Our range of toy vehicles has no battery-driven wheel loader, and the toy chains that we supply ask for one.
It is for children from three years, who play with it indoors on carpet and hard floors, among grit and hair.

1. Volume and cost: 200,000 a year, at no more than 6 euros each ex works, without cells.
2. Size: it fits a box compartment of 255 x 140 x 135 mm, with the arm up or down.
3. Mass: at most 400 g without cells, so that a small child can lift it.
4. Drive: all four wheels, forward and backward, at 0.3 to 0.7 m/s on a hard floor. It climbs a board sloped at 30 degrees.
5. Control: one control on the outside selects forward, off and backward, and stays where it is put. It needs 3 to 10 N at the child's hand.
6. Rough play: when off, it rolls freely if pushed. Holding the wheels or forcing them round breaks nothing.
7. Loading: arm and bucket are moved by hand. They stay low, halfway and high with 50 g in the bucket. The bucket reaches the floor, and empties over a toy truck's side 35 mm high.
8. Effects: lights and an engine sound while it drives. It switches itself off if left on.
9. Power: up to four AAA cells (IEC LR03, at most 10.5 x 44.5 mm) behind a cover that opens only with a tool and whose fastener can't get lost.
10. Strength: EN 71-1 applies. Fixed parts that a child can grip, and the wheels, stand a pull of 90 N. The control stands 50 N sideways.

The designer's answer:

**1. Put numbers on the play.**
- With three cells of about 12 g the toy weighs some 370 g. A 30 degree slope then asks for 0.37 x 9.81 x sin 30° = 1.8 N, plus what the tread loses.
- 50 g at the bucket's lip is 0.5 N. The lip reaches 99 mm from the arm's pivot and 42 mm from the bucket's, so the joints must hold 50 and 21 N mm, plus their own weight.
- The 90 N pull decides how wheels and cab are held.

**2. Drive four wheels from one motor.** A motor at each axle would need two 17 g motors, two reductions and two ways to roll free. The 6 euro limit speaks against that. One size 130 motor drives the rearmost of three equal 42-tooth idlers, which span the 84 mm wheelbase and turn both axle gears. With three idlers between them, both axles turn the same way.

The reduction is 36/9 x 40/9 x 32/9 = 63 to 1. A motor rated 12,500 rpm at 6 V runs at about 9,400 on 4.5 V. On wheels 56.8 mm across their lugs that is 0.44 m/s unloaded. A ratio below 40 would pass 0.7 m/s. Pinions of 10 teeth would give 46 to 1, which pulls too little for the slope.

**3. Let the wheels escape from the motor.** With the gears always in mesh, pushing the toy at 0.5 m/s would spin the motor at some 10,600 rpm. A face-tooth clutch therefore sits before the last reduction. It has six teeth, 1 mm high, with flanks of 30 degrees, and does two jobs:
- In neutral its halves stand 1.0 mm apart, and the wheels turn only axles, idlers and one pinion.
- In gear a spring closes it with about 5 N. Without friction it slips at 5 x 4.1 / tan 30° = 36 N mm. Friction should raise that to between 44 and 75, above the 35 at which the motor stalls. With 4 N it could slip from 35, which leaves no margin.

The spring bears on a spindle that doesn't turn, so the free pinion isn't braked.

**4. Make one lever work clutch and switch together.** A switch alone wouldn't open the clutch, and a second control is ruled out. The side lever turns a shaft with a face cam for the clutch and a fork for a three-way slide switch. It swings 20 degrees each way. A notch on the cam's crest holds neutral, and the ramps' feet hold the gears. The spring's 10.7 N in neutral acts 19.7 mm from the shaft, which gives 10.7 x 19.7 / 53.8 = 3.9 N at the grip before friction. Lugs on the lever stop against the body, so the switch never takes the child's force.

**5. Hold arm and bucket with sprung notches.** Friction joints would need a lasting squeeze, and plastic relaxes under it. Steel springs press acetal plungers into notches instead: three over the arm's 48 degrees, four over the bucket's 85. Without friction the arm holds 17 x 8.4 / tan 55° = 100 N mm, and the bucket 12 x 5.7 / tan 45° = 68 N mm.

The arm is a hollow ABS channel, cranked upward to clear the nose when it is down.

**6. Share the floor between gears and cells.** The flat part of the gearbox leaves 39.9 mm to the far wall. Four cells at 11.3 mm pitch need 45.2 mm, three need 33.9. Three it is, for 4.5 V. The door has two tongues and a necked screw that stays in it, and the screw turns into a brass insert.

**7. Keep the wheels on, and gripping.** A 30 degree slope needs a friction of tan 30° = 0.58, more than hard plastic gives on a smooth floor. Soft TPE lugs are moulded over PP wheels. The far wheels stand half a lug on, so that the toy rolls evenly.

A press fit in PP can't be trusted with 90 N for years. Knurls on the 4 mm steel axles carry the torque, and a shoulder screw in each end keeps the wheel on. Its M2 thread sees 90 / 2.07 = 43 MPa. The 5 mm shoulder seats on the axle, so tightening doesn't draw the wheel in.

**8. Spend on moulds, not on hands.** Separate ladders, fenders and vents would mean more pieces to fix and more joints to pull apart. At 200,000 a year one ABS body with side slides is the cheaper way. Colour is in the plastic. Most panels are 1.8 mm thick. The cab hangs on two screws, hidden in tall hollow posts.

**How the pieces are made**
- Body, chassis, cab, door, arm, bucket, lever and trim: injection-moulded ABS. Drafted walls; side details shallow and open toward the slides.
- Gear case, cover, cam, plungers, idlers, motor pinion and clutch gear: acetal. Axle gears, step gear and clutch pinion: PA6. The gears' gates lie in sunk webs, on a flat or at a free end.
- Case and cover may shrink differently, so the cover's far holes are slots that point at one locating peg.
- Axles, arm pin, clutch spindle: cold-heading steel wire, zinc plated.
- Battery contacts: stamped steel, nickel plated. Springs: coiled.
- Lens: clear PC.

**Bought:** motor, slide switch, speaker, two 3 mm LEDs, voice controller with its sounds and a motor driver (not drawn), dowel pins, clip, insert and screws. One thread-forming screw, 2.3 x 8 mm, serves 17 places.

**Order of assembly**
1. Fit insert, speaker, contacts and board to the chassis.
2. Press the pins into the gear case. Add spring, axles with their gears, idlers, clutch and step gear. Close the cover; add motor and cam.
3. Lower the gearbox, with the fork over the switch, and screw it down.
4. Fit trim, cab, lens and LEDs to the body, then plungers, arm and bucket.
5. Solder the wires, then join body and chassis with four screws from below.
6. Press on the wheels; add caps and shoulder screws, then the lever.
7. Insert the cells, shut the door and try both directions.

**Check against the brief**
1. Cost: not costed; quotes must show the 6 euros before release. One motor, a one-piece body, unpainted plastic and one common screw serve it.
2. Size: met. 228 mm long at most, 124 wide over the hub caps, under 120 high, for 255 x 140 x 135.
3. Mass: met, 335 g of 400. The two steel axles take about 20 g of it.
4. Four driven wheels: met. Speed: 0.44 m/s unloaded and an estimated 0.33 loaded; to be tested. Climb: not shown, to be tested. At 46 to 1 I estimate 2.0 N of pull against 2.3 N for slope and tread, which ends at 20 to 24 degrees. At 63 to 1 it becomes 2.0 x 63 / 46 = 2.7 N. Should the pull at 46 to 1 be only the 0.37 x 9.81 x sin 20° + 0.5 = 1.7 N that 20 degrees stand for, 63 to 1 makes it 1.7 x 63 / 46 = 2.3 N, with nothing to spare. Then it needs a stronger motor and clutch spring. The loaded speed stays above 0.45 x 46 / 63 = 0.33 m/s. With the arm raised the toy comes within 9 degrees of rearing: I put its centre of weight some 40 mm ahead of the rear axle and 50 mm up, so in a steady climb it rears at arctan(40 / 50) = 39 degrees. A start on the slope, which jerks the nose up, is to be tested.
5. Control: three held positions, met. Force: estimated 4 to 6.5 N, to be tested.
6. Free rolling and forced wheels: to be tested. Until the clutch slips, its pinion's teeth carry up to 75 / 2.7 = 28 N. Front and rear wheels forced against each other load the gears without the clutch. Creep in the cam will narrow the clutch's 1.0 mm gap. Still to be worked out: by how much, and what the teeth bear. Carpet, grit and hair: to be tested.
7. Holding 50 g: met, 100 N mm against about 70 with own weight, and 68 against 21 plus the bucket's own. Floor: missed untipped; the bucket's lip stands 1 to 2 mm up, and tipping brings it down. Its stop and first notch must turn some 4 degrees. Truck side: met, the lip clears 43 mm against 35.
8. Lights, sound and switching off: to be tested with the controller.
9. Cells and door: met. The bay is 10.9 mm high, with 11.3 mm per cell. Its 49.3 mm inside the contacts leave a spring 4.8 mm beside the longest cell.
10. Pull of 90 N: to be tested; the cemented grille is the one to watch. Lever: to be tested. I estimate that gear case and cover pass their lasting stress from about 37 N, short of the 50 N asked. This stays open: their stress in a short pull must be worked out, and the cam's bearings thickened if it is too high. The rest of EN 71-1, such as edges, gaps and loudness: to be tested.

**Trade-offs I accept**
- The fourth bucket click is for the raised arm. Lower down, bumper or wheels stop the tipping, and lowering the arm turns a fully tipped bucket back.
- With the arm down, the second click lifts the front wheels.
- Sunk panels thin the walls to 1.4 mm or less, while stops and posts are thicker than the panels.
- The clutch gear's sprue stub must be nipped below its ring. Door, lens and hub cap gates must be trimmed flush.

design.py (build123d, millimetres) builds the pieces and their assembly, and ends with product, the parts list, where each made piece names the folder of its shop programs. Its other words: bodies: what moves as one, the first standing still; joins: how the copies of a body hold; joints: a tree, each at 0 in the pose drawn; stops: copies that meet at the end of a range; couples: gears, screws, belts and cables; followers: pushed along until they touch; rolls: how it runs on the floor; springs: their two ends; cables: drawn only; order: each copy with the way it comes from, and how far; show: about six seconds of the product at work; along: threaded on before the wire is fixed; pushed: stays until it is moved on; carries: the load of its use; yearly: how many are made in a year; spec: the ratings, loads, sizes and flows of such a product; turn: leaves its place by turning. Part 1 of 2:

FILE: design.py
"""Toy wheel loader: three AAA cells, four driven wheels, a lever for forward, free wheel and reverse."""
from functools import cache
from math import acos, atan2, cos, degrees, dist, pi, radians, sin, sqrt, tan

from build123d import *


PLAN, SIDE, FRONT = Plane.XY, Plane.XZ, Plane.YZ  # outlines in (x, y), (x, z) and (y, z)
ADD, CUT, KEEP = Mode.ADD, Mode.SUBTRACT, Mode.INTERSECT
SIDES = (-1, 1)


def polar(r, angle, centre=(0, 0)):
    return centre[0] + r * cos(radians(angle)), centre[1] + r * sin(radians(angle))


def bearing(a, b):
    return degrees(atan2(b[1] - a[1], b[0] - a[0]))


# Mouldings and screws
WALL, THIN, DRAFT, BEVEL = 1.8, 1.5, 0.6, 40  # panels and grooves have sides that slope by BEVEL
SCREW_D, SCREW_L, HEAD_D, HEAD_H = 2.3, 8, 4.2, 1.7
PILOT, PILOT_L, CLEAR, BOSS = 1.8, 7.2, 2.6, 4.8

# Body and chassis; x = 0 at the front axle
WHEELBASE, AXLE_Z = 84, 28
AXLES = [(0, AXLE_Z), (WHEELBASE, AXLE_Z)]
FLOOR, SEAM, NOSE_TOP, DECK, TOWER_TOP, BONNET_TOP = 22.5, 42.3, 56.7, 69.5, 70, 90
NOSE_W, HULL_W, FENDER_W, SKIRT = 24, 30, 43, 2.5  # half widths and the skirt's thickness
TOWER_X, BONNET_X, REAR_X = -15.5, 75.5, 118.5
BUMPER = [(-45.5, 18), (-40.5, 29), (-35.3, 36), (-30.3, 36), (-27, NOSE_W)]
NOSE_PROFILE = [(-50, 30), (-50, 45.3), (-44, 51.3), (-37, 51.3), (-33.5, NOSE_TOP), (0, NOSE_TOP), (0, 30)]
NOSE_SECTION = [(40, 30), (40, 45), (33, 51.3), (23.5, 51.3), (23.4, 55), (21.5, NOSE_TOP)]
HULL_PROFILE = [(-17.4, 30), (-11.2, DECK), (BONNET_X, DECK), (75.8, BONNET_TOP), (115.3, BONNET_TOP), (121, 85), (121, 30)]
BELLY = [(-50, 50), (-50, 39.8), (-40.8, 35.5), (-34.5, 31.5), (-28.5, 31.5), (-26.7, 28.8), (-17, FLOOR), (100, FLOOR), (120, 29), (120, 50)]
LADDER_FOOT, STEP_EDGE = 19.5, 29
FENDER = [(0.5, LADDER_FOOT), (1.1, DECK), (98.5, DECK), (118.7, 45.8), (118.9, 34), (123.3, 34), (123.5, STEP_EDGE), (121, 27), (100, 27), (100, LADDER_FOOT)]
WELL = [(2.4, 10), (3.1, DECK - WALL), (97.7, DECK - WALL), (116.9, 45.1), (117.1, 32.2), (121.4, 32.2), (121.7, 10)]
ARCH_R, ARCHES = 31, (0.8, 84.4)
LADDER_PANEL = [(15.5, 70.5), (36.5, 44.7), (36.5, 22), (50.6, 22), (50.6, 44.7), (72.4, 70.5)]
RUNG_AT, RUNG, RUNG_PITCH = (43.8, 45.8), (11, 4.3), 7.7
VENT_AT, VENT, VENT_PITCH = (108, 80.4), (12.8, 13.2), 1.35
TREAD_AT, TREAD_PITCH = (45, 36), 4.4
POSTS = [(x, s * y, z) for x, y, z in ((-24, 14, 46), (111, 22, 79)) for s in SIDES]  # body screws
TAB_W = 12  # tabs that close the axle slots

# Cab and trim
CAB_W, ROOF_W, ROOF_TOP = 27, 28, 119.3  # half widths
LAMP_Z, LAMP_Y, LAMP_SEAT, LENS = 115.4, 15, 19.4, (51, 3.5, 1.2)
CAB_PROFILE = [(7.9, DECK), (8.3, 81.2), (11.1, 84.4), (17.3, 111), (BONNET_X, 111), (BONNET_X, DECK)]
CAB_ROOM = [(9.4, 60), (10.1, 80.5), (12.8, 83.6), (LAMP_SEAT - 0.1, 111), (LAMP_SEAT, ROOF_TOP - WALL), (73.2, ROOF_TOP - WALL), (73.9, 60)]
BROW_X = 13.7
ROOF_PROFILE = [(16.9, 110), (BROW_X, 113.3), (BROW_X, ROOF_TOP), (78.8, ROOF_TOP), (78.8, 113.3), (BONNET_X, 107.8), (BONNET_X, 106.2), (63, 106.2), (60, 110.6), (20, 110.6)]
WINDOWS = [[(19.2, 109.5), (28.5, 109.5), (28.5, 80.8), (16.2, 80.8), (12.8, 85)], [(32, 109.5), (59, 109.5), (59, 80.8), (32, 80.8)]]
CAB_POSTS, CAB_TABS, CAB_TAB = [(36, 0, 109.5), (64, 0, 109.5)], [(28, 25.9), (56, 25.9)], (8, 1.4)  # screws and locating tabs
WIRE_HOLE = (28, 14)
GRILLE_AT, GRILLE, GRILLE_TAB_Y = (117.9, 0, 66.7), (40, 39, 4.4), 17.5
EXHAUSTS, CLEANER_AT = [(97.8, s * 10) for s in SIDES], (85.3, 0)
PIPE_D, FLANGE_D, FLANGE_H, MOUTH_X, MOUTH_Z = 8.8, 14.2, 1.9, 5.3, 11.7
KEY_X, KEY_D = 4.8, 3  # keeps an exhaust from turning
STEM_D, STEM_H, CLEANER_D, CLEANER_H = 6.8, 4.7, 14.2, 8.4

# Arm, about its pivot, and bucket, level about its own
PIVOT, ARM_W, ARM_SWING, ARM_PIN_D, ARM_PIN_L, LUG_Y = (-5.5, 71.5), 12.5, 48, 3, 35.5, 18.5  # widths, swing and pin
ARM_PIN_HOLE, ARM_PIN_END = ARM_PIN_D - 0.02, LUG_Y - ARM_PIN_L - 0.2
HUB_R, WRIST_R, WRIST, ELBOW, CROOK = 8.3, 5.2, (-58.3, 13), (-30.5, 34.5), (-32.9, 16.6)
ARM_PANEL = [(-23.5, 34), (-32.2, 19.3), (-48.9, 14.8), (-54, 23), (-35, 36)]
ARM_DRAW = bearing((0, 0), WRIST) + 90  # the way the channel opens
CHANNEL = [(6.6, -45), (6.1, 2.6), (3, 5.2), (-35, 23.2), (-38.5, 23.2), (-54.6, 8.9), (-55.2, -45)]  # its hollow, drawn upright
HEEL = [(5, -4), (5, -11.6), (7.2, -10.4), (8.5, -8.7), (9, -6.5), (8.1, -1)]  # its front ends the way up, and pushes the pin sideways in its lugs
SLOT = [(-20, 80), (-20, NOSE_TOP), (2, NOSE_TOP), (7.3, 65), (7.5, 80)]
BUCKET_W, BUCKET_TILT, BUCKET_SWING = 40, -41, 85  # raised and tipped, its floor slopes 46 degrees
BUCKET_CLICKS = 4  # the last is for dumping: as the arm comes down, the bumper turns the bucket back to the third
BUCKET_MOUTH = [(-25.7, -32.8), (-25.7, -27), (-21.5, -21), (-19.3, 7.5)]
BUCKET_BACK = [(-8.2, 7.1), (-1.4, -14.3), (-1.4, -32)]
GUARD, GUARD_W = [(-19.2, 6.5), (-19.8, 11), (-17.5, 12.8), (-14.8, 12.4), (-10.8, 6.5)], 13
GUARD_PANEL = [(-18.4, 8), (-18.7, 10.6), (-17.2, 11.8), (-15.4, 11.5), (-13, 8)]
EAR_R, EAR_IN, EAR_OUT, EAR_HOLE, PIVOT_D = 7.1, ARM_W + 0.2, 15.8, 5.8, 5.6
SHANK_D, BARB_D, BARB_Y, PIN_STEP_Y = 4.5, 5.3, 2.4, 9  # the pivot pins snap into the arm's nose
TIP_STOP = 240  # where, about the wrist, a spur on the arm meets a ledge on the tipped bucket

NOSE_R, ARM_NOTCH, ARM_FLANK, BUCKET_NOTCH, BUCKET_FLANK = 1, 1.1, 55, 0.95, 45  # a plunger's nose; depth and half angle of the notches
PLUNGER_W, PLUNGER_FOOT, POCKET_FLOOR, POCKET_TOP = 12, 50, 48, 62.3
CLICK_SPRING_D, CLICK_WIRE, CLICK_SPRING_L, CLICK_SPRING_FREE = 5.4, 0.7, 10.5, 16.5
BUCKET_PLUNGER_W, BUCKET_PLUNGER_FOOT, BUCKET_POCKET = 7, 12.4, 13.6  # half width; ends from the wrist
BUCKET_SPRING_D, BUCKET_WIRE, BUCKET_SPRING_L, BUCKET_SPRING_FREE = 4.8, 0.6, 5.8, 8.8

# Wheels, about the inner rim
WHEEL_Y, TYRE_R, LUG_R, LUG_W, LUGS, TREAD_W = 31.5, 26, 28.4, 5.6, 8, 14.5
LUG_END, TREAD_RING = 18.8, 2  # the soft lugs reach in to this radius
HUB_Y = HULL_W + 0.6  # the hubs stand 0.75 off the drafted hull, more than axle, screws and mouldings can stray
SHOULDER_D, SHOULDER_L = 3, 5  # a wheel screw's shoulder seats on the axle's end, so tightening doesn't draw the wheel in
CAP_R, CAP_SEAT, CAP_FLOOR, CAP_HOLE = 10.6, 22.5, SHOULDER_L - THIN, SHOULDER_D + 0.1
WHEEL_TURN, CAP_TURNS = 25.5, (7, 42)
WHEEL_TURNS = {-1: WHEEL_TURN, 1: WHEEL_TURN + 180 / LUGS}  # the far wheels stand half a lug on, so that it rolls evenly
AXLE_D, AXLE_L, END_D, END_L = 4, 2 * (WHEEL_Y + CAP_SEAT - THIN), 3.6, 9  # the ends are stepped, so that the gear passes over their knurls
WHEEL_SCREW_D, WHEEL_THREAD_L, AXLE_BORE, AXLE_BORE_L = 2, 4, 1.8, 5  # an M2 screw rolls its thread into each end
KNURL_GRIP = 0.08  # bores lie this much under the plain shaft; a knurl makes the shaft 0.2 thicker

# Lever
LEVER_AT, LEVER_Y, LEVER_LEAN, LEVER_SWING = (60, 59.5), -FENDER_W - 0.4, 3.5, 20
LEVER_HUB_R, STEM_W, RAIL, TRUSS_PITCH, GRIP_AT, GRIP = 10.4, 17, 2.3, 10, 53.8, (26.3, 10.3)
STEM_T, HUB_T, GRIP_T, LEVER_SEAT, LEVER_SCREW_L = 9.5, 10.5, 12, 2.5, 12  # depths
SLEEVE_D, STOP_R, STOP_ANGLES, STOP_ARC = 10.4, 9, (33, 213), 36  # bearing and stops

# Gear train, greased: 36/9 x 40/9 x 32/9 = 63 to 1, for at least 0.33 m/s and about 2.7 N of pull
MODULE, SHIFT, BACKLASH = 0.6, 0.4, 0.12
PINION_T, STEP_T, CLUTCH_T, IDLER_T, AXLE_T = 9, 36, 40, 42, 32


def centres(a, b):
    return MODULE * ((a + b) / 2 + SHIFT * (PINION_T in (a, b)))


FRONT_IDLER = polar(centres(AXLE_T, IDLER_T), 34, AXLES[0])
MID_IDLER = WHEELBASE / 2, FRONT_IDLER[1] + sqrt(centres(IDLER_T, IDLER_T) ** 2 - (WHEELBASE / 2 - FRONT_IDLER[0]) ** 2)
IDLERS = [FRONT_IDLER, MID_IDLER, (WHEELBASE - FRONT_IDLER[0], FRONT_IDLER[1])]
CLUTCH_AT = polar(centres(IDLER_T, PINION_T), 40, IDLERS[2])
STEP_AT = polar(centres(CLUTCH_T, PINION_T), -25, CLUTCH_AT)
MOTOR_AT = polar(centres(STEP_T, PINION_T), 72, STEP_AT)
CASE_Y, SPLIT_Y, TUB_Y, GAP = -18, -13.2, -3.4, 0.3  # the gearbox's inside faces, and the end play
CASE_OUT, LID_OUT, MOTOR_Y = CASE_Y - THIN, SPLIT_Y + THIN, TUB_Y + THIN
GEAR_Y, STEP_Y = (CASE_Y + GAP, SPLIT_Y - GAP), TUB_Y - GAP - 3
CASE_SCREWS = [((2.3, 41), FRONT_IDLER), ((42, 33), MID_IDLER), ((97.5, 29.2), STEP_AT), ((84, 66.8), CLUTCH_AT)]
CASE_PEGS = [(polar(16.6, 130, MID_IDLER), MID_IDLER), (polar(14.8, -42, STEP_AT), STEP_AT)]
CASE_FEET, FOOT_Z, FOOT_H, FOOT_SLOT = [(24, -24), (96, -24)], 34, 2.2, SCREW_D + 0.1
GEAR_PIN_D, GEAR_PIN_HOLE, IDLER_PIN_L, STEP_PIN_L, GEAR_PIN_Y = 2, 1.98, 10, 20, -21.6  # pressed in to stand upright; the cover shuts them in
PLAY, WEB_SINK, PEG_D = 0.08, 1.2, 2.4  # a gear on its steel pin; the sunk webs, which take the gates; the cover's pegs
GEAR_HUB_D, AXLE_HUB_D, GATE_OFF, GATE_ROOM = 5.4, 8, 1.3, 0.5  # a gate stands this far off its hub, and turns over a ring groove this deep
GATE_PAD_D = 14  # pads behind the idlers' grooves keep the wall whole
DATUM, ROUND_WITHIN, SLOT_PLAY, PIN_POCKET = CASE_PEGS[1][0], 30, 0.8, 2.2  # the rear peg locates the cover; further from it, holes are slots
MOTOR_D, MOTOR_FLATS, MOTOR_L, MOTOR_TAG, SHAFT_D, SHAFT_L, MOTOR_BOSS = 20.1, 15.1, 25, 6.63, 2, 9, (10, 2.3)  # motor size 130

# Clutch and cam, in neutral. The spring bears on the spindle, which doesn't turn, so the pinion on it runs free
DOGS, DOG_H, DOG_GAP, DOG_MESH, DOG_FLANK, DOG_R = 6, 1, 1, 0.9, 30, (3.2, 5)  # the gap allows for the cam's play and creep
CLUTCH_LIFT = DOG_MESH + DOG_GAP
GATE_FLAT = 5  # a flat on the pinion's flange keeps its gate 0.75 off the clutch gear's ring
SPINDLE_D, SPINDLE_END, COLLAR_D, CLIP_GROOVE, CLIP_D, CLIP_T = 2.3, -27.3, 4.4, 1.9, 4.5, 0.5  # E-clip DIN 6799 1.9
SPRING_Y, COLLAR_Y, PINION_Y, FLANGE_Y, CLIP_Y, WELL_D = -23.5, (-18.5, -17.9), -17.85, (-12.6, -11.4), -10.3, 4.8
SPRING_D, SPRING_WIRE, SPRING_FREE, SPRING_COILS = 4, 0.5, 8.6, 5
CAM_Y, CAM_NOTCH, CAM_RAMP, CAM_D, CAM_FLATS, FORK = 2.3, 1, 45, 8, 5, (2.3, 5.7)
TIP_R = SPINDLE_D / 2
TIP_Y = CAM_Y - TIP_R - CLUTCH_LIFT  # centre of the spindle's round end, seated in the notch
CREST_Y = TIP_Y + TIP_R * sqrt(2) - CAM_NOTCH
CAM_END, CAM_R, CAM_WAY = -39.7, dist(LEVER_AT, CLUTCH_AT), bearing(LEVER_AT, CLUTCH_AT)

# Battery bay, for AAA cells (IEC LR03, 10.5 x 44.5 at most), and electrics
CELL_D, CELL_L, CELL_PITCH, BAY_X, BAY_Y = 10.3, 44.3, 11.3, 13.5, 10
STRIP, PLATE_W, PLATE_H, PLATE_R, DIMPLE_D, DIMPLE_H, TAG_W, TAG_H = 0.4, 9, 10.4, 0.5, 2.7, 1.1, 3, 5  # a dimple lies 0.6 behind the bay's lips; the shortest pip is 0.8
CELL_SPRING_D, CELL_SPRING_L, CELL_SPRING_FREE = 6, 5, 9
BAY_END = BAY_X + 2 * STRIP + DIMPLE_H + CELL_L + CELL_SPRING_L
BAY_W, DOOR_TOP = 1.5 * CELL_PITCH, FLOOR + WALL
CELL_Z, BAY_TOP = DOOR_TOP + 5.35, DOOR_TOP + 10.9
TAG_KNEE, TAG_BEND, TAG_LEG = BAY_TOP + THIN - STRIP / 2 - CELL_Z, 45, 2.9
CELL_YS = [BAY_Y + k * CELL_PITCH for k in (-1, 0, 1)]
CONTACTS = [(BAY_X, 1, CELL_YS[0], 1), (BAY_END, -1, CELL_YS[2], 1), (BAY_X, 1, BAY_Y + CELL_PITCH / 2, 2), (BAY_END, -1, BAY_Y - CELL_PITCH / 2, 2)]  # wall, facing, middle, cells served
DOOR_X, DOOR_END, DOOR_TONGUES, LATCH = BAY_X - 6.5, 77, (BAY_Y - 10, BAY_Y + 10), (71.5, BAY_Y)
LATCH_SEAT, LATCH_TOP, INSERT_Z, INSERT_D, INSERT_L = FLOOR + 2.2, FLOOR + 3.8, FLOOR + 6.3, 3.5, 4
BOARD_AT, BOARD, BOARD_T, BOARD_HOLES = (44.5, 16, 45), (45, 21), 1.6, [(-18.5, -6.5), (10.5, 6.5)]
BOARD_PEGS, BOARD_PEG_D = [(6.5, -7.5), (-19.5, -0.5)], 2  # they set the switch to the fork
SWITCH_AT, SWITCH_TRAVEL, SWITCH_PINS, SWITCH_LEGS = (LEVER_AT[0] - BOARD_AT[0], -6.5), 2, (-3, -1, 1, 3), (-5.1, 5.1)
SWITCH_Y = BOARD_AT[1] + SWITCH_AT[1]
FORK_END = SWITCH_Y + 1.5
WIRE_PADS = {name: (-19.5 + 3 * k, 8) for k, name in enumerate(("plus", "minus", "led 1+", "led 1-", "led 2+", "led 2-"))}
WIRE_PADS |= {name: (20, -1.5 + 3 * k) for k, name in enumerate(("speaker+", "speaker-", "motor+", "motor-"))}
SPEAKER_AT, SPEAKER_D = (98.5, 9, 28.5), 20


# Outlines and features

def rect(u0, u1, v0, v1):
    return [(u0, v0), (u1, v0), (u1, v1), (u0, v1)]


def about(centre, w, h):
    return rect(centre[0] - w / 2, centre[0] + w / 2, centre[1] - h / 2, centre[1] + h / 2)


def plan_of(half):
    return half + [(x, -y) for x, y in reversed(half)]


def section_of(half):
    return half + [(-y, z) for y, z in reversed(half)]


def push(sketch, view, a, b, taper=0, mode=ADD, twin=False):
    """Extrudes a flat sketch in a view from a to b. A taper narrows it toward b; a twin is mirrored to the other side."""
    axis = view.z_dir * sum(view.z_dir)
    start = Plane(axis * a, z_dir=axis * (b - a))
    solids = [Solid.extrude(Pos(start.origin) * (view * face), axis * (b - a)) for face in sketch.faces()]
    if taper:
        solids = [s.draft([f for f in s.faces() if abs(f.normal_at().dot(axis)) < 0.5], start, taper) for s in solids]
    add(solids + [s.mirror(SIDE) for s in solids if twin], mode=mode)


def pad(view, outline, a, b, taper=0, mode=ADD, r=0, inset=0, twin=False):
    with BuildSketch() as face:
        Polygon(*outline, align=None)
        if inset:
            offset(amount=-inset, kind=Kind.INTERSECTION)
        if r:
            fillet(face.vertices(), r)
    push(face.sketch, view, a, b, taper, mode, twin)


def peg(view, spots, d, a, b, taper=0, mode=ADD, twin=False):
    with BuildSketch() as face:
        with Locations(*spots):
            Circle(d / 2)
    push(face.sketch, view, a, b, taper, mode, twin)


def grooves(view, centre, size, pitch, count, a, b, taper=BEVEL, twin=False):
    with BuildSketch() as face:
        with Locations(centre), GridLocations(0, pitch, 1, count):
            Rectangle(*size)
    push(face.sketch, view, a, b, taper, CUT, twin)


def turned(profile, mode=ADD, axis=Axis.Z):
    """Revolves (radius, height) points about z, or about y."""
    with BuildSketch(SIDE if axis == Axis.Z else PLAN) as face:
        Polygon(*profile, align=None)
    revolve(face.sketch, axis, mode=mode)


def sectors(r0, r1, angles, arc):
    with BuildSketch() as face:
        for a in angles:
            Polygon((0, 0), *[polar(2 * r1, a + k * arc / 2) for k in (-1, 0, 1)], align=None)
        Circle(r1, mode=KEEP)
        if r0:
            Circle(r0, mode=CUT)
    return face.sketch


def block(plan, z0, z1, profile, section=None, inset=0):
    """What a drafted plan, a side profile and a cross-section have in common."""
    with BuildPart() as form:
        pad(PLAN, plan, z0, z1, DRAFT, inset=inset)
        pad(SIDE, profile, -50, 50, mode=KEEP, inset=inset)
        if section:
            pad(FRONT, section, -60, 130, mode=KEEP, inset=inset)
    return form.part


def post_bore(x, y, z, floor, grow=0):
    """The well that a screw is driven through."""
    with BuildPart() as bore:
        peg(PLAN, [(x, y)], 5 + 2 * grow + (z - floor) * 2 * tan(radians(DRAFT)), floor, z - FOOT_H + grow, DRAFT)
    return bore.part


def post(x, y, z, floor):
    add(post_bore(x, y, z, floor, THIN))
    peg(PLAN, [(x, y)], 7.6, z - 1, z + 0.8)


def hollow_post(x, y, z, floor):
    add(post_bore(x, y, z, floor), mode=CUT)
    peg(PLAN, [(x, y)], CLEAR, z - 3, z, mode=CUT)
    peg(PLAN, [(x, y)], BOSS + 0.4, z, z + 1, mode=CUT)


def boss(x, y, z, top):
    """Hangs from the wall at `top` and takes the screw of a post."""
    peg(PLAN, [(x, y)], BOSS + 0.2, top - WALL + 0.2, z, DRAFT)
    peg(PLAN, [(x, y)], PILOT + 0.08, z, top - WALL + 0.3, DRAFT, CUT)


NOSE_Z = PIVOT[1] - HUB_R + ARM_NOTCH - NOSE_R / sin(radians(ARM_FLANK))  # centres of the click stops, seated in their notches
BUCKET_NOSE = WRIST_R - BUCKET_NOTCH + NOSE_R / sin(radians(BUCKET_FLANK))
ORIGIN = [(0, 0)]


# Body

def hull_form(inset=0):
    """Nose, tower, hull and bonnet; with an inset, the room inside them."""
    with BuildPart() as hull:
        add(block(plan_of(BUMPER + [(-8, NOSE_W)]), SEAM, DECK, NOSE_PROFILE, section_of(NOSE_SECTION), inset))
        chamfered = section_of([(HULL_W + 1, 30), (HULL_W + 1, BONNET_TOP - 3.2), (HULL_W - 2.2, BONNET_TOP)])
        add(block(plan_of([(-20, HULL_W), (REAR_X - 3.6, HULL_W), (REAR_X, HULL_W - 3.6)]), SEAM, 95, HULL_PROFILE, chamfered, inset))
        if inset:
            add(arm_slot(inset), mode=CUT)
    return hull.part


def arm_slot(grow=0):
    """The slot in the tower, and the seat in the bumper that ends the arm's way down."""
    plan = rect(-70, 20, -ARM_W - 0.55, ARM_W + 0.55)
    under = [polar(dist((0, 0), p), bearing((0, 0), p) + ARM_SWING, (PIVOT[0] - 0.1, PIVOT[1])) for p in (CROOK, tangent(WRIST, WRIST_R, CROOK, -1))]
    return [block(plan, 80, 30, outline, inset=-grow) for outline in (SLOT, under + [(-60, z) for _, z in reversed(under)])]

def fenders():
    with BuildPart() as fender:
        pad(SIDE, FENDER, -FENDER_W, FENDER_W)
        chamfer([e for e in fender.edges() if e.center().X < 1 and abs(e.center().Y) == FENDER_W], 2.5)
        chamfer([e for e in fender.edges() if e.bounding_box().min.Z > SEAM and abs(e.center().Y) == FENDER_W], 0.6)  # edge blends
        add(block(rect(-10, 130, SKIRT - 0.6 - FENDER_W, FENDER_W + 0.6 - SKIRT), 10, DECK, WELL), mode=CUT)
        with BuildSketch() as arches:
            for x in ARCHES:
                with Locations((x, AXLE_Z)):
                    Circle(ARCH_R)
                Polygon(*rect(x - ARCH_R, x + ARCH_R, 10, AXLE_Z), align=None)
        push(arches.sketch, SIDE, -50, 50, mode=CUT)
        add(block(rect(-10, 130, -HULL_W - 0.3, HULL_W + 0.3), DECK + 1, SEAM, FENDER))  # the hull's walls in the wheel wells
        for x in (ARCHES[0] + ARCH_R + 1.2, ARCHES[1] - ARCH_R - 1.2):  # the ladder's returns
            pad(PLAN, rect(x - 1.1, x + 1.1, HULL_W - 1, FENDER_W - 1), DECK - 1, LADDER_FOOT, DRAFT, twin=True)
        pad(PLAN, rect(20, 60, -HULL_W - 0.7, HULL_W + 0.7), 10, SEAM, DRAFT, CUT)
    return fender.part


def lever_cutout():
    """The lever's bearing, with the two sectors whose ends stop it."""
    with BuildSketch() as cutout:
        with Locations(LEVER_AT):
            Circle(SLEEVE_D / 2 + 0.2)
            add(sectors(0, STOP_R + 0.3, [a + LEVER_LEAN for a in STOP_ANGLES], STOP_ARC + 2 * LEVER_SWING))
    return cutout.sketch


def guide(half_width, spring_d, top, floor, wall):
    """The pocket of a plunger and its spring; with a wall, its housing."""
    with BuildPart() as form:
        pad(PLAN, about((0, 0), 2 * (NOSE_R + 0.12 + wall), 2 * (half_width + 0.25 + wall)), top, floor - wall, DRAFT)
        peg(PLAN, ORIGIN, spring_d + 0.7 + 2 * wall, top, floor - wall, DRAFT)
    return form.part


def pocket(wall=0):
    return Pos(PIVOT[0], 0) * guide(PLUNGER_W, CLICK_SPRING_D, POCKET_TOP, POCKET_FLOOR, wall)


@cache
def make_body():
    with BuildPart() as body:
        add(fenders())
        add(hull_form())
        pad(PLAN, rect(-11.2, 3.5, 0.3 - HULL_W, HULL_W - 0.3), DECK, TOWER_TOP, 10)
        with BuildPart():  # the lugs for the arm pin
            pad(PLAN, rect(-12, 0, -LUG_Y, LUG_Y), DECK, 76, 2)
            pad(SIDE, about((PIVOT[0], DECK), 8, 11), -20, 20, mode=KEEP, r=3.9)
        add(arm_slot(), mode=CUT)
        add(hull_form(WALL), mode=CUT)
        peg(SIDE, [PIVOT], ARM_PIN_HOLE, ARM_PIN_END, LUG_Y + 1, mode=CUT)
        peg(SIDE, [PIVOT], ARM_PIN_D + 0.4, LUG_Y, HULL_W + 1, mode=CUT)  # its way in
        # seats for what is fixed to it
        add(pocket(WALL))
        pad(PLAN, rect(PIVOT[0] + 2, PIVOT[0] + HEEL[0][0], 7, ARM_W + 1), NOSE_TOP - 1, POCKET_TOP, DRAFT, twin=True)  # stops for the arm's heel
        add(pocket(), mode=CUT)
        backstop = [(FORK_END, DECK), (FORK_END, 55.5), (FORK_END + 4, 52), (FORK_END + 6, 52), (FORK_END + 12, DECK)]  # holds the cam while the lever is screwed on
        add(block(rect(LEVER_AT[0] - 0.9, LEVER_AT[0] + 0.9, FORK_END + 0.25, HULL_W), DECK - 1, 50, HULL_PROFILE, backstop))
        for at in CAB_POSTS:
            post(*at, DECK - WALL)
            hollow_post(*at, DECK - WALL)
        for at in CAB_TABS:
            pad(PLAN, about(at, *CAB_TAB), DECK - 3, DECK + 1, mode=CUT, inset=-0.15, twin=True)
        for x, _ in AXLES:
            pad(PLAN, rect(x - TAB_W / 2, x + TAB_W / 2, HULL_W - WALL + 0.05, HULL_W - 0.05), SEAM, AXLE_Z, DRAFT, twin=True)
        peg(SIDE, AXLES, AXLE_D + 0.4, -HULL_W - 1, HULL_W + 1, mode=CUT)
        pad(FRONT, about((GRILLE_TAB_Y, GRILLE_AT[2]), THIN + 0.4, 12.4), REAR_X - 3, REAR_X + 1, mode=CUT, twin=True)
        pad(FRONT, about((0, GRILLE_AT[2]), GRILLE[0] + 0.4, GRILLE[1] + 0.4), GRILLE_AT[0], REAR_X + 1, mode=CUT, r=2.7)
        push(lever_cutout(), SIDE, -FENDER_W - 1, SKIRT + 0.5 - FENDER_W, mode=CUT)
        pad(PLAN, about((LEVER_AT[0], 1 - HULL_W), SLEEVE_D + 1, 5), SEAM, LEVER_AT[1] + SLEEVE_D / 2 + 0.3, DRAFT, CUT)
        for at, top in zip(POSTS, (NOSE_TOP, NOSE_TOP, BONNET_TOP, BONNET_TOP)):
            boss(*at, top)
        peg(PLAN, EXHAUSTS + [CLEANER_AT], CLEAR, BONNET_TOP - 3, BONNET_TOP, mode=CUT)
        peg(PLAN, [(x + KEY_X, y) for x, y in EXHAUSTS], KEY_D + 0.2, BONNET_TOP - 3, BONNET_TOP, mode=CUT)
        peg(PLAN, [WIRE_HOLE], 10, DECK - 3, DECK, mode=CUT)
        # ladder, vent and tread plate
        pad(SIDE, LADDER_PANEL, FENDER_W, FENDER_W - 0.4, BEVEL, CUT, twin=True)
        grooves(SIDE, RUNG_AT, RUNG, RUNG_PITCH, 6, FENDER_W - 0.4, FENDER_W - 0.95, twin=True)
        pad(SIDE, about(VENT_AT, *VENT), HULL_W - 0.3, HULL_W - 0.75, BEVEL, CUT, twin=True)
        grooves(SIDE, VENT_AT, (VENT[0] - 1.8, 1), VENT_PITCH, 9, HULL_W - 0.75, HULL_W - 1.15, twin=True)
        with BuildSketch() as tread:
            with Locations(TREAD_AT), GridLocations(TREAD_PITCH, TREAD_PITCH, 14, 3):
                Rectangle(3.6, 1.1, rotation=30)
        push(tread.sketch, PLAN, DECK, DECK + 0.5, twin=True)
    return body.part


# Chassis

def chassis_form(inset=0):
    return block(plan_of(BUMPER + [(TOWER_X, NOSE_W), (TOWER_X, HULL_W), (REAR_X - WALL, HULL_W)]), SEAM, FLOOR - 1, BELLY, inset=inset)


def axle_slots():
    with BuildPart() as slots:
        for x, _ in AXLES:
            pad(PLAN, about((x, 0), TAB_W + 0.4, 2 * FENDER_W), SEAM, AXLE_Z, DRAFT)
        peg(SIDE, AXLES, AXLE_D + 0.4, -FENDER_W, FENDER_W)
    return slots.part


def door_outline(grow=0):
    with BuildSketch() as outline:
        Polygon(*rect(DOOR_X - grow, BAY_END + 2 + grow, BAY_Y - BAY_W - 0.9 - grow, BAY_Y + BAY_W + 0.9 + grow), align=None)
        Polygon(*rect(BAY_END, DOOR_END + grow, BAY_Y - 6 - grow, BAY_Y + 6 + grow), align=None)
        fillet(outline.vertices(), 1)
    return outline.sketch


def bay_room():
    """Cell bay, door rebate and latch pocket: what the chassis has open from below."""
    with BuildPart() as room:
        pad(PLAN, rect(BAY_X + 2, BAY_END - 2, BAY_Y - BAY_W, BAY_Y + BAY_W), FLOOR, BAY_TOP, DRAFT)
        for x, way, y, cells in CONTACTS:
            wide = PLATE_W + (cells - 1) * CELL_PITCH
            pad(PLAN, rect(x - way * 0.12, x + way * 1.15, y - wide / 2 - 0.15, y + wide / 2 + 0.15), DOOR_TOP, BAY_TOP, DRAFT)
            pad(PLAN, rect(x + way * 0.5, x + way * 3, y - wide / 2 + 1.1, y + wide / 2 - 1.1), DOOR_TOP, BAY_TOP, DRAFT)
        for s in SIDES:
            pad(PLAN, rect(BAY_X + 9, BAY_END - 9, *[BAY_Y + s * CELL_PITCH / 2 + k * 0.6 for k in SIDES]), BAY_TOP, BAY_TOP - 2.8, mode=CUT)
        push(door_outline(0.2), PLAN, FLOOR, DOOR_TOP)
        peg(PLAN, [LATCH], 9.2, DOOR_TOP, LATCH_TOP)
    return room.part


@cache
def make_chassis():
    with BuildPart() as chassis:
        add(chassis_form())
        add(chassis_form(WALL), mode=CUT)
        for x, _ in AXLES:  # saddles that lengthen the axles' bearings
            pad(PLAN, rect(x - 3.4, x + 3.4, HULL_W - 2 * WALL - 0.6, HULL_W - 1), FLOOR + 1, AXLE_Z - 0.8, DRAFT, twin=True)
        add(axle_slots(), mode=CUT)
        for x, _ in AXLES:
            pad(PLAN, rect(x - 12.3, x + 12.3, CASE_OUT - 0.2, LID_OUT + 0.2), FLOOR, DOOR_TOP + 1, mode=CUT)  # for the gearbox's axle wells
        pad(PLAN, about((LEVER_AT[0], WALL / 2 - HULL_W), SLEEVE_D + 0.6, WALL), SEAM, LEVER_AT[1] - SLEEVE_D / 2 - 0.3, DRAFT)
        with BuildPart():  # what stands on the floor
            for at in POSTS:
                post(*at, FLOOR)
            peg(PLAN, CASE_FEET, BOSS + 0.2, FLOOR, FOOT_Z, DRAFT)
            peg(PLAN, [SPEAKER_AT[:2]], SPEAKER_D + 3, FLOOR, SPEAKER_AT[2] + 1.2, DRAFT)
            peg(PLAN, [SPEAKER_AT[:2]], SPEAKER_D - 2.4, SPEAKER_AT[2], FLOOR, DRAFT, CUT)
            peg(PLAN, [SPEAKER_AT[:2]], SPEAKER_D + 0.2, SPEAKER_AT[2], SEAM, mode=CUT)
            cap, top = MOTOR_Y + MOTOR_L, MOTOR_AT[1] - 2.2  # a braced saddle backs the motor, round its rear bearing
            pad(PLAN, about((MOTOR_AT[0], cap + 1.05), 15, 2.4), FLOOR, top, DRAFT)
            for x in (MOTOR_AT[0] - 4, MOTOR_AT[0] + 4):
                pad(PLAN, rect(x - 0.9, x + 0.9, cap + 1, HULL_W - WALL), FLOOR, top - 3.5, DRAFT)
                pad(PLAN, rect(x - 0.9, x + 0.9, cap + 1, HULL_W - 1), FLOOR, SEAM - 1, DRAFT)
            peg(SIDE, [MOTOR_AT], MOTOR_BOSS[0] + 0.6, cap - 1, HULL_W, mode=CUT)
            pad(SIDE, [(x, z + (60 if z > SEAM else 0.5)) for x, z in BELLY], -50, 50, mode=KEEP)
        push(door_outline(THIN - 0.1), PLAN, FLOOR + 0.5, DOOR_TOP + THIN)
        pad(PLAN, rect(BAY_X - WALL, BAY_END + WALL, BAY_Y - BAY_W - THIN, HULL_W - 1), DOOR_TOP, BAY_TOP + THIN, DRAFT)
        peg(PLAN, [LATCH], 12, DOOR_TOP, LATCH_TOP + THIN, DRAFT)
        peg(PLAN, [LATCH], 7.6, LATCH_TOP, INSERT_Z + INSERT_L, DRAFT)
        posts = [(BOARD_AT[0] + x, BOARD_AT[1] + y) for x, y in BOARD_HOLES]
        peg(PLAN, posts, BOSS + 0.2, BAY_TOP + 1, BOARD_AT[2], DRAFT)
        pegs = [(BOARD_AT[0] + x, BOARD_AT[1] + y) for x, y in BOARD_PEGS]
        peg(PLAN, pegs, 3.4, BAY_TOP + 1, BOARD_AT[2], DRAFT)
        peg(PLAN, pegs, BOARD_PEG_D - 0.08, BOARD_AT[2], BOARD_AT[2] + BOARD_T + 0.6, DRAFT)
        add(bay_room(), mode=CUT)
        peg(PLAN, posts, PILOT, BOARD_AT[2], BOARD_AT[2] - PILOT_L - 0.5, mode=CUT)
        peg(PLAN, CASE_FEET, PILOT, FOOT_Z, FOOT_Z - PILOT_L - 1, mode=CUT)
        peg(PLAN, [LATCH], 2.8, LATCH_TOP, INSERT_Z, mode=CUT)
        peg(PLAN, [LATCH], INSERT_D - KNURL_GRIP, INSERT_Z, INSERT_Z + INSERT_L, mode=CUT)  # the screw draws its knurled M2.5 insert onto this step
        for at in POSTS:
            hollow_post(*at, FLOOR)
        for y in DOOR_TONGUES:
            pad(PLAN, rect(DOOR_X - 3, DOOR_X + 4.5, y - 3.3, y + 3.3), DOOR_TOP, DOOR_TOP + 3, mode=CUT)
        for x, way, y, _ in CONTACTS:
            pad(PLAN, about((x + way * 0.3, y), 2 * STRIP, TAG_W + 0.3), BAY_TOP, BAY_TOP + 2, mode=CUT)
        grooves(PLAN, SPEAKER_AT[:2], (12.5, 1.6), 2.9, 4, FLOOR, SPEAKER_AT[2], 0)
    return chassis.part


@cache
def make_door():
    with BuildPart() as door:
        push(door_outline(), PLAN, FLOOR, DOOR_TOP)
        peg(PLAN, [LATCH], 8.4, DOOR_TOP, LATCH_TOP, 5)
        peg(PLAN, [LATCH], 5.4, FLOOR, LATCH_SEAT, mode=CUT)
        peg(PLAN, [LATCH], 2.1, FLOOR, LATCH_TOP, mode=CUT)  # the screw is driven through, and stays captive by its neck
        tongue = [(1.6, 0), (1.2, 1.6), (-2.4, 1.6), (-2.4, 0.5), (-1.2, 0.1), (0, 0.1), (0, 0)]
        for y in DOOR_TONGUES:
            pad(SIDE, [(DOOR_X + x, DOOR_TOP + z) for x, z in tongue], y - 3, y + 3)
    return door.part


def contact_outline(cells):
    half = (PLATE_W + (cells - 1) * CELL_PITCH) / 2
    return section_of([(half, -PLATE_H / 2), (half, PLATE_H / 2), (TAG_W / 2, PLATE_H / 2), (TAG_W / 2, PLATE_H / 2 + TAG_H)])


def contact_blank(cells):
    """A plate with a dimple for each cell, and a tag that passes through the bay's roof."""
    with BuildPart() as plate:
        pad(PLAN, contact_outline(cells), 0, STRIP, r=PLATE_R)
        with GridLocations(CELL_PITCH, 0, cells, 1):
            for z, mode in ((STRIP, ADD), (0, CUT)):
                with Locations((0, 0, z + DIMPLE_H / 2)):
                    Cone(DIMPLE_D / 2 + DIMPLE_H, DIMPLE_D / 2, DIMPLE_H, mode=mode)
    return plate.part


def contact(cells):
    """The same with its tag bent back over the bay's end wall; the tip stands clear for soldering."""
    centre = TAG_KNEE, -STRIP
    root = [polar(r, 90 - TAG_BEND, centre) for r in (STRIP, 2 * STRIP)]
    with BuildPart() as plate:
        add(contact_blank(cells))
        split(bisect_by=SIDE.offset(-TAG_KNEE), keep=Keep.TOP)
        push(Pos(*centre) * sectors(STRIP, 2 * STRIP, [90 - TAG_BEND / 2], TAG_BEND), FRONT, -TAG_W / 2, TAG_W / 2)
        pad(FRONT, root + [polar(TAG_LEG, -TAG_BEND, point) for point in reversed(root)], -TAG_W / 2, TAG_W / 2)
    return plate.part


def make_terminal():
    return contact(1)


def make_bridge():
    return contact(2)


def coil(d, wire, length):
    with BuildPart() as spring:
        peg(PLAN, ORIGIN, d, 0, length)
        peg(PLAN, ORIGIN, d - 2 * wire, 0, length, mode=CUT)
    return spring.part


def make_cell_spring():
    return coil(CELL_SPRING_D, SPRING_WIRE, CELL_SPRING_L)


def make_clutch_spring():
    return coil(SPRING_D, SPRING_WIRE, COLLAR_Y[0] - SPRING_Y)


def make_click_spring():
    return coil(CLICK_SPRING_D, CLICK_WIRE, CLICK_SPRING_L)


def make_bucket_spring():
    return coil(BUCKET_SPRING_D, BUCKET_WIRE, BUCKET_SPRING_L)


def make_board():
    with BuildPart() as board:
        pad(PLAN, about((0, 0), *BOARD), 0, BOARD_T, r=1)
        for spots, d in ((BOARD_HOLES, 3), (BOARD_PEGS, BOARD_PEG_D), (WIRE_PADS.values(), 1)):
            peg(PLAN, spots, d, 0, BOARD_T, mode=CUT)
        for xs, d in ((SWITCH_PINS, 0.9), (SWITCH_LEGS, 1.5)):
            peg(PLAN, [(SWITCH_AT[0] + x, SWITCH_AT[1]) for x in xs], d, 0, BOARD_T, mode=CUT)
    return board.part


# Cab and trim

def cab_room(grow=0):
    return block(rect(0, 80, WALL - CAB_W, CAB_W - WALL), DECK, ROOF_TOP, CAB_ROOM, inset=-grow)

@cache
def make_cab():
    with BuildPart() as cab:
        walls = block(rect(0, 80, -CAB_W, CAB_W), DECK, ROOF_TOP, CAB_PROFILE)
        add(walls)
        chamfer([e for e in cab.edges() if abs(e.center().Y) > CAB_W - 1 and e.bounding_box().size.Z > 1], 0.7)
        with BuildPart() as roof:
            pad(SIDE, ROOF_PROFILE, -ROOF_W, ROOF_W)
            chamfer([e for e in roof.edges() if abs(e.center().Y) == ROOF_W], 0.7)
        for window in WINDOWS:
            pad(SIDE, window, CAB_W - 0.1, CAB_W - 0.9, BEVEL, CUT, r=2, inset=-0.4, twin=True)
        pad(SIDE, [(29, 110.5), (31.5, 110.5), (31.5, 92.7), (29, 88.5)], CAB_W - 1, ROOF_W - 0.2, 15, twin=True)  # hand rail
        pad(SIDE, rect(8.9, 21, DECK - 3, 79.6), CAB_W - 0.3, CAB_W + 1.2, 25, r=1.6, twin=True)  # locker
        split(bisect_by=PLAN.offset(DECK))
        pad(SIDE, rect(30.5, 74.3, 73.2, 74), CAB_W, CAB_W - 0.35, BEVEL, CUT, twin=True)  # sill
        pad(SIDE, rect(65, 74.6, 109.3, 117.2), ROOF_W, ROOF_W - 0.35, BEVEL, CUT, r=0.8, twin=True)  # vent
        grooves(SIDE, (69.8, 113.25), (8.4, 1), 1.4, 5, ROOF_W - 0.35, ROOF_W - 0.75, twin=True)
        for at in CAB_TABS:
            pad(PLAN, about(at, *CAB_TAB), DECK, DECK - 3, DRAFT, twin=True)
        # windscreen, rear window, rear vent and lamp seats
        screen = Plane((CAB_PROFILE[2][0], 0, CAB_PROFILE[2][1]), x_dir=(0, 1, 0), z_dir=(cos(radians(13.1)), 0, -sin(radians(13.1))))
        with BuildSketch(screen):
            with Locations((0, 13)):
                RectangleRounded(46, 23, 1.5)
        extrude(amount=0.5, dir=(1, 0, 0), both=True, mode=CUT)
        pad(FRONT, rect(-23, 23, 92, 104.5), BONNET_X - 0.5, 80, mode=CUT, r=1.5)
        pad(FRONT, rect(-25.3, 25.3, 109.5, 117.6), 80, BONNET_X - 0.4, 1, CUT, r=1)
        pad(FRONT, about((0, LAMP_Z), LENS[0] + 0.3, LENS[1] + 0.3), 10, BROW_X + LENS[2], mode=CUT, r=1)
        for y in (-LAMP_Y - 1, 0, LAMP_Y + 1):  # the ribs between these pockets back the lens
            pad(FRONT, about((y, LAMP_Z), LAMP_Y - 0.5, LENS[1] - 0.1), BROW_X, LAMP_SEAT - WALL, 1, CUT, r=1)
        add(cab_room(), mode=CUT)
        peg(FRONT, [(s * LAMP_Y, LAMP_Z) for s in SIDES], 3.15, 10, LAMP_SEAT + 1, mode=CUT)
        for at in CAB_POSTS:
            boss(*at, ROOF_TOP)
    return cab.part


def make_lens():
    with BuildPart() as lens:
        pad(FRONT, about((0, 0), *LENS[:2]), LENS[2], 0, r=1)
    return lens.part


@cache
def make_grille():
    wide, high, deep = GRILLE
    with BuildPart() as grille:
        pad(FRONT, about((0, 0), wide, high), 0, deep, 2, r=2.5)
        fillet(grille.faces().sort_by(Axis.X)[-1].edges(), 1)
        pad(FRONT, about((0, 0), wide, high), 0, deep - 2, 2, CUT, r=1, inset=WALL)
        grooves(FRONT, (0, 0), (wide - 9, 2.6), 4, 8, deep, deep - 1)  # louvres
        pad(FRONT, about((GRILLE_TAB_Y, 0), THIN + 0.1, 12), deep - 2, -2.5, DRAFT, twin=True)
    return grille.part


@cache
def make_exhaust():
    r = PIPE_D / 2
    with BuildPart() as exhaust:
        with BuildSketch(SIDE):
            with BuildLine():
                Polyline((0, MOUTH_Z + r), (0, 0), (FLANGE_D / 2, 0), (FLANGE_D / 2, FLANGE_H - 0.2), (r, FLANGE_H), (r, MOUTH_Z))
                RadiusArc((r, MOUTH_Z), (0, MOUTH_Z + r), -r)
            make_face()
        revolve(axis=Axis.Z)
        peg(FRONT, [(0, MOUTH_Z)], PIPE_D + 1.4, MOUTH_X, -0.8, 8.5)
        peg(FRONT, [(0, MOUTH_Z)], PIPE_D - 1.6, MOUTH_X, -1.8, 8.5, CUT)
        peg(PLAN, ORIGIN, PILOT, 0, PILOT_L, mode=CUT)
        peg(PLAN, [(KEY_X, 0)], KEY_D, 0, -THIN)
    return exhaust.part


def make_air_cleaner():
    with BuildPart() as cleaner:
        peg(PLAN, ORIGIN, CLEANER_D, STEM_H, CLEANER_H, 1)
        fillet(cleaner.edges().group_by(Axis.Z)[-1], 0.6)
        peg(PLAN, ORIGIN, STEM_D, STEM_H, 0, 1)
        peg(PLAN, ORIGIN, PILOT, 0, PILOT_L, mode=CUT)
    return cleaner.part


# Arm and bucket

def tangent(centre, r, point, way):
    return polar(r, bearing(centre, point) + way * degrees(acos(r / dist(centre, point))), centre)


def arm_outline():
    with BuildSketch() as outline:
        with BuildLine():
            over = Polyline(tangent((0, 0), HUB_R, ELBOW, -1), ELBOW, tangent(WRIST, WRIST_R, ELBOW, 1))
            under = Polyline(tangent(WRIST, WRIST_R, CROOK, -1), CROOK, tangent((0, 0), HUB_R, CROOK, 1))
            ThreePointArc(over @ 1, polar(WRIST_R, 200, WRIST), under @ 0)
            ThreePointArc(under @ 1, polar(HUB_R, -40), over @ 0)
        make_face()
        fillet(outline.vertices().sort_by(Axis.Y)[-1], 9)
    return outline.sketch


def arm_channel():
    """The hollow under the arm's back; it is drawn square to the line of the two pivots."""
    tilt = ARM_DRAW - 270
    plan = [(x, ARM_W - wall) for x, wall in ((-70, 2.8), (-50, 2.8), (-46, 1.4), (-14, 1.4), (-10, 2.8), (20, 2.8))]  # thicker walls at notches and stops
    nose, r = -dist((0, 0), WRIST), BARB_D / 2 + 0.1
    barbs = [(nose - r - 0.5, -45), (nose - r, 1.1), (nose - 1.1, r), (-50, r), (-50, -45)]  # room for the pivot pins' barbs
    return Rot(0, -tilt, 0) * (block(plan_of(plan), -45, 30, CHANNEL) + block(rect(-70, -40, -BARB_Y - 0.6, BARB_Y + 0.6), -45, 30, barbs))


@cache
def make_arm():
    with BuildPart() as arm:
        push(arm_outline(), SIDE, 0, ARM_W, DRAFT)
        chamfer(arm.edges().group_by(Axis.Y)[-1], 0.5)
        spur = [polar(r, TIP_STOP + BUCKET_TILT + BUCKET_SWING + a, WRIST) for r, a in ((4, 0), (EAR_R, 0), (EAR_R, 16), (6, 68))]
        for outline in (HEEL, spur):
            pad(SIDE, outline, 0, ARM_W - 0.6, DRAFT)
        pad(SIDE, ARM_PANEL, ARM_W, ARM_W - 0.55, BEVEL, CUT)
        peg(SIDE, [WRIST], PIVOT_D + 0.1, ARM_W, PIN_STEP_Y - 0.2, DRAFT, CUT)
        peg(SIDE, [WRIST], SHANK_D + 0.25, PIN_STEP_Y, 0, DRAFT, CUT)
        notches = [((0, 0), HUB_R - ARM_NOTCH - 0.04, 270 - k * ARM_SWING / 2, ARM_FLANK) for k in range(3)]
        notches += [(WRIST, WRIST_R - BUCKET_NOTCH - 0.15, 180 + BUCKET_TILT + k * BUCKET_SWING / (BUCKET_CLICKS - 1), BUCKET_FLANK) for k in range(BUCKET_CLICKS)]
        for centre, r, way, flank in notches:
            foot = polar(r, way, centre)
            pad(SIDE, [foot, polar(2.6, way - flank, foot), polar(2.6, way + flank, foot)], ARM_W, 0, DRAFT, CUT)
        mirror(about=SIDE)
        add(arm_channel(), mode=CUT)
        peg(SIDE, ORIGIN, ARM_PIN_D + 0.2, -ARM_W, ARM_W, mode=CUT)
    return arm.part


def plunger(half_width, length, spring_d, head):
    """A blade that straddles its spring and presses a round nose into the arm's notches."""
    with BuildPart() as blade:
        pad(PLAN, about((0, 0), 2 * NOSE_R, 2 * half_width), 0, -length, DRAFT)
        peg(SIDE, ORIGIN, 2 * NOSE_R, -half_width, half_width)
        pad(PLAN, about((0, 0), 4, spring_d + 0.4), -head, -20, mode=CUT)
    return blade.part


def make_plunger():
    return plunger(PLUNGER_W, NOSE_Z - PLUNGER_FOOT, CLICK_SPRING_D, NOSE_Z - POCKET_FLOOR - CLICK_SPRING_L)


def make_bucket_plunger():
    return plunger(BUCKET_PLUNGER_W, BUCKET_PLUNGER_FOOT - BUCKET_NOSE, BUCKET_SPRING_D, BUCKET_POCKET - BUCKET_SPRING_L - BUCKET_NOSE)


def bucket_pocket(wall=0):
    return Rot(0, 90, 0) * guide(BUCKET_PLUNGER_W, BUCKET_SPRING_D, -4, -BUCKET_POCKET, wall)


def scoop(inset=0):
    """The bucket's outer form, run on past its mouth; with an inset, its hollow."""
    with BuildPart() as form:
        with BuildSketch() as profile:
            Polygon((-40, -33.3), (-40, 8.25), *BUCKET_BACK, align=None)
            for corner, r in zip(BUCKET_BACK[1:], (20, 11.5)):
                fillet(profile.vertices().sort_by_distance((*corner, 0))[0], r)
            if inset:
                offset(amount=-inset, kind=Kind.INTERSECTION)
        push(profile.sketch, SIDE, -50, 50)
        pad(PLAN, plan_of([(-40, BUCKET_W + 0.4 - inset), (0, BUCKET_W - 0.3 - inset)]), -40, 10, mode=KEEP)
    return form.part


@cache
def make_bucket():
    with BuildPart() as bucket:
        add(scoop())
        chamfer([e for e in bucket.edges() if e.bounding_box().size.Y < 1 and e.center().X > -39], 0.5)
        peg(FRONT, [(0, -19)], 8.5, BUCKET_BACK[1][0], BUCKET_BACK[1][0] - 0.6, BEVEL, CUT)
        pad(SIDE, [(-45, -40), (BUCKET_MOUTH[0][0], -40), *BUCKET_MOUTH[1:], (-19.2, 9), (-45, 9)], -50, 50, mode=CUT)
        with BuildPart():  # spill guard with its two fins
            pad(SIDE, GUARD, -GUARD_W, GUARD_W)
            pad(PLAN, plan_of([(-21, GUARD_W), (-10, GUARD_W - 0.2)]), 0, 20, mode=KEEP)
            pad(PLAN, plan_of([(GUARD[2][0], GUARD_W - 2), (-10, GUARD_W - 1.9)]), 0, 20, mode=CUT)
        with BuildPart():  # ears
            with BuildSketch() as ear:
                with BuildLine():
                    rim = Polyline(tangent((0, 0), EAR_R, (-8.8, 6.9), -1), (-8.8, 6.9), (-3.5, -10.4), (-1.6, -10.3), tangent((0, 0), EAR_R, (-1.6, -10.3), 1))
                    ThreePointArc(rim @ 1, (EAR_R, 0), rim @ 0)
                make_face()
            push(ear.sketch, SIDE, -20, 20)
            pad(PLAN, [(-10, EAR_IN - 0.05), (8, EAR_IN + 0.15), (8, EAR_OUT - 0.15), (-10, EAR_OUT + 0.05)], -20, 20, mode=KEEP, twin=True)
            for x, z, reach in ((-8.6, 4.8, 7), (-4.9, -7.3, 4)):  # gussets
                gusset = [(x, z), (x + reach, z + 0.15), (x + reach, z + 1.45), (x, z + 1.6)]
                add([block([(x, s * 15), (x + reach, s * 15), (x + reach, s * 16.3), (x, s * 21)], z - 1, z + 2, gusset) for s in SIDES])
            with BuildSketch() as ledges:  # they end the bucket's travel
                Polygon((-8.6, 6.8), (-2, 6.7), (-2, 5.3), (-8.2, 5.2), align=None)
                add(Rot(0, 0, -BUCKET_TILT) * Pos(-WRIST[0], -WRIST[1]) * offset(arm_outline(), -0.08, mode=Mode.PRIVATE), mode=CUT)
                Polygon(polar(WRIST_R + 0.2, TIP_STOP), polar(8.4, TIP_STOP), (-5.5, -4.5), align=None)
            push(ledges.sketch, SIDE, 0, EAR_IN + 0.5, twin=True)
        add(scoop(WALL), mode=CUT)
        add(bucket_pocket(THIN) & scoop(WALL / 2))  # a closed housing for the click stop
        add(bucket_pocket(), mode=CUT)
        pad(SIDE, [(-26, -32.2), (-26, -30), (-20, -30.7)], WALL + 0.2 - BUCKET_W, BUCKET_W - WALL - 0.2, mode=CUT)  # bevelled lip
        pad(SIDE, GUARD_PANEL, GUARD_W, GUARD_W - 0.45, BEVEL, CUT, twin=True)
        peg(SIDE, ORIGIN, EAR_HOLE, -20, 20, mode=CUT)
    return bucket.part


def make_pivot_pin():
    """A lobed head, a journal for ear and arm, and a split shank with two barbs."""
    step, barb = PIN_STEP_Y - EAR_OUT - 0.1, BARB_Y - EAR_OUT - 0.1
    with BuildPart() as pin:
        turned([(0, step), (SHANK_D / 2, step), (SHANK_D / 2, barb), (BARB_D / 2, barb), (BARB_D / 2, barb - 0.4), (1.8, barb - 2.1), (0, barb - 2.1)])
        pad(PLAN, about((0, 0), 3.2, 2 * BARB_D), 0, -20, mode=KEEP)
        peg(PLAN, ORIGIN, PIVOT_D, 0, step)
        pad(PLAN, about((0, 0), 2 * PIVOT_D, 1.4), -4, -20, mode=CUT)
        with BuildSketch() as head:
            Circle(3.2)
            with PolarLocations(2.6, 8):
                Circle(1.1)
        push(head.sketch, PLAN, 0, THIN)
        peg(PLAN, ORIGIN, 4.2, THIN, 0.3, 10, CUT)
    return pin.part


def rod(d, length):
    with BuildPart() as pin:
        peg(PLAN, ORIGIN, d, 0, length)
        chamfer(pin.edges().filter_by(GeomType.CIRCLE), d / 10)
    return pin.part


def make_arm_pin():
    return rod(ARM_PIN_D, ARM_PIN_L)


def axle_profile():
    half = [(0, AXLE_BORE_L), (AXLE_BORE / 2, AXLE_BORE_L), (AXLE_BORE / 2, 0), (END_D / 2 - 0.3, 0), (END_D / 2, 0.3), (END_D / 2, END_L), (AXLE_D / 2, END_L + 0.5)]
    return half + [(r, AXLE_L - z) for r, z in reversed(half)]


def make_axle():
    with BuildPart() as axle:
        turned(axle_profile())
    return axle.part


# Wheels and lever; z points away from the body

def lugs(r0, r1, width, corner):
    with BuildPart() as form:
        turned([(12.2, 0), (LUG_R, 0), (LUG_R - 0.16, TREAD_W), (19, 23.8), (12.2, 26.4)])
        with BuildSketch() as plan:
            with PolarLocations((r0 + r1) / 2, LUGS):
                RectangleRounded(r1 - r0, width + 0.4, corner)
        push(plan.sketch, PLAN, 0, 27, DRAFT, KEEP)
    return form.part
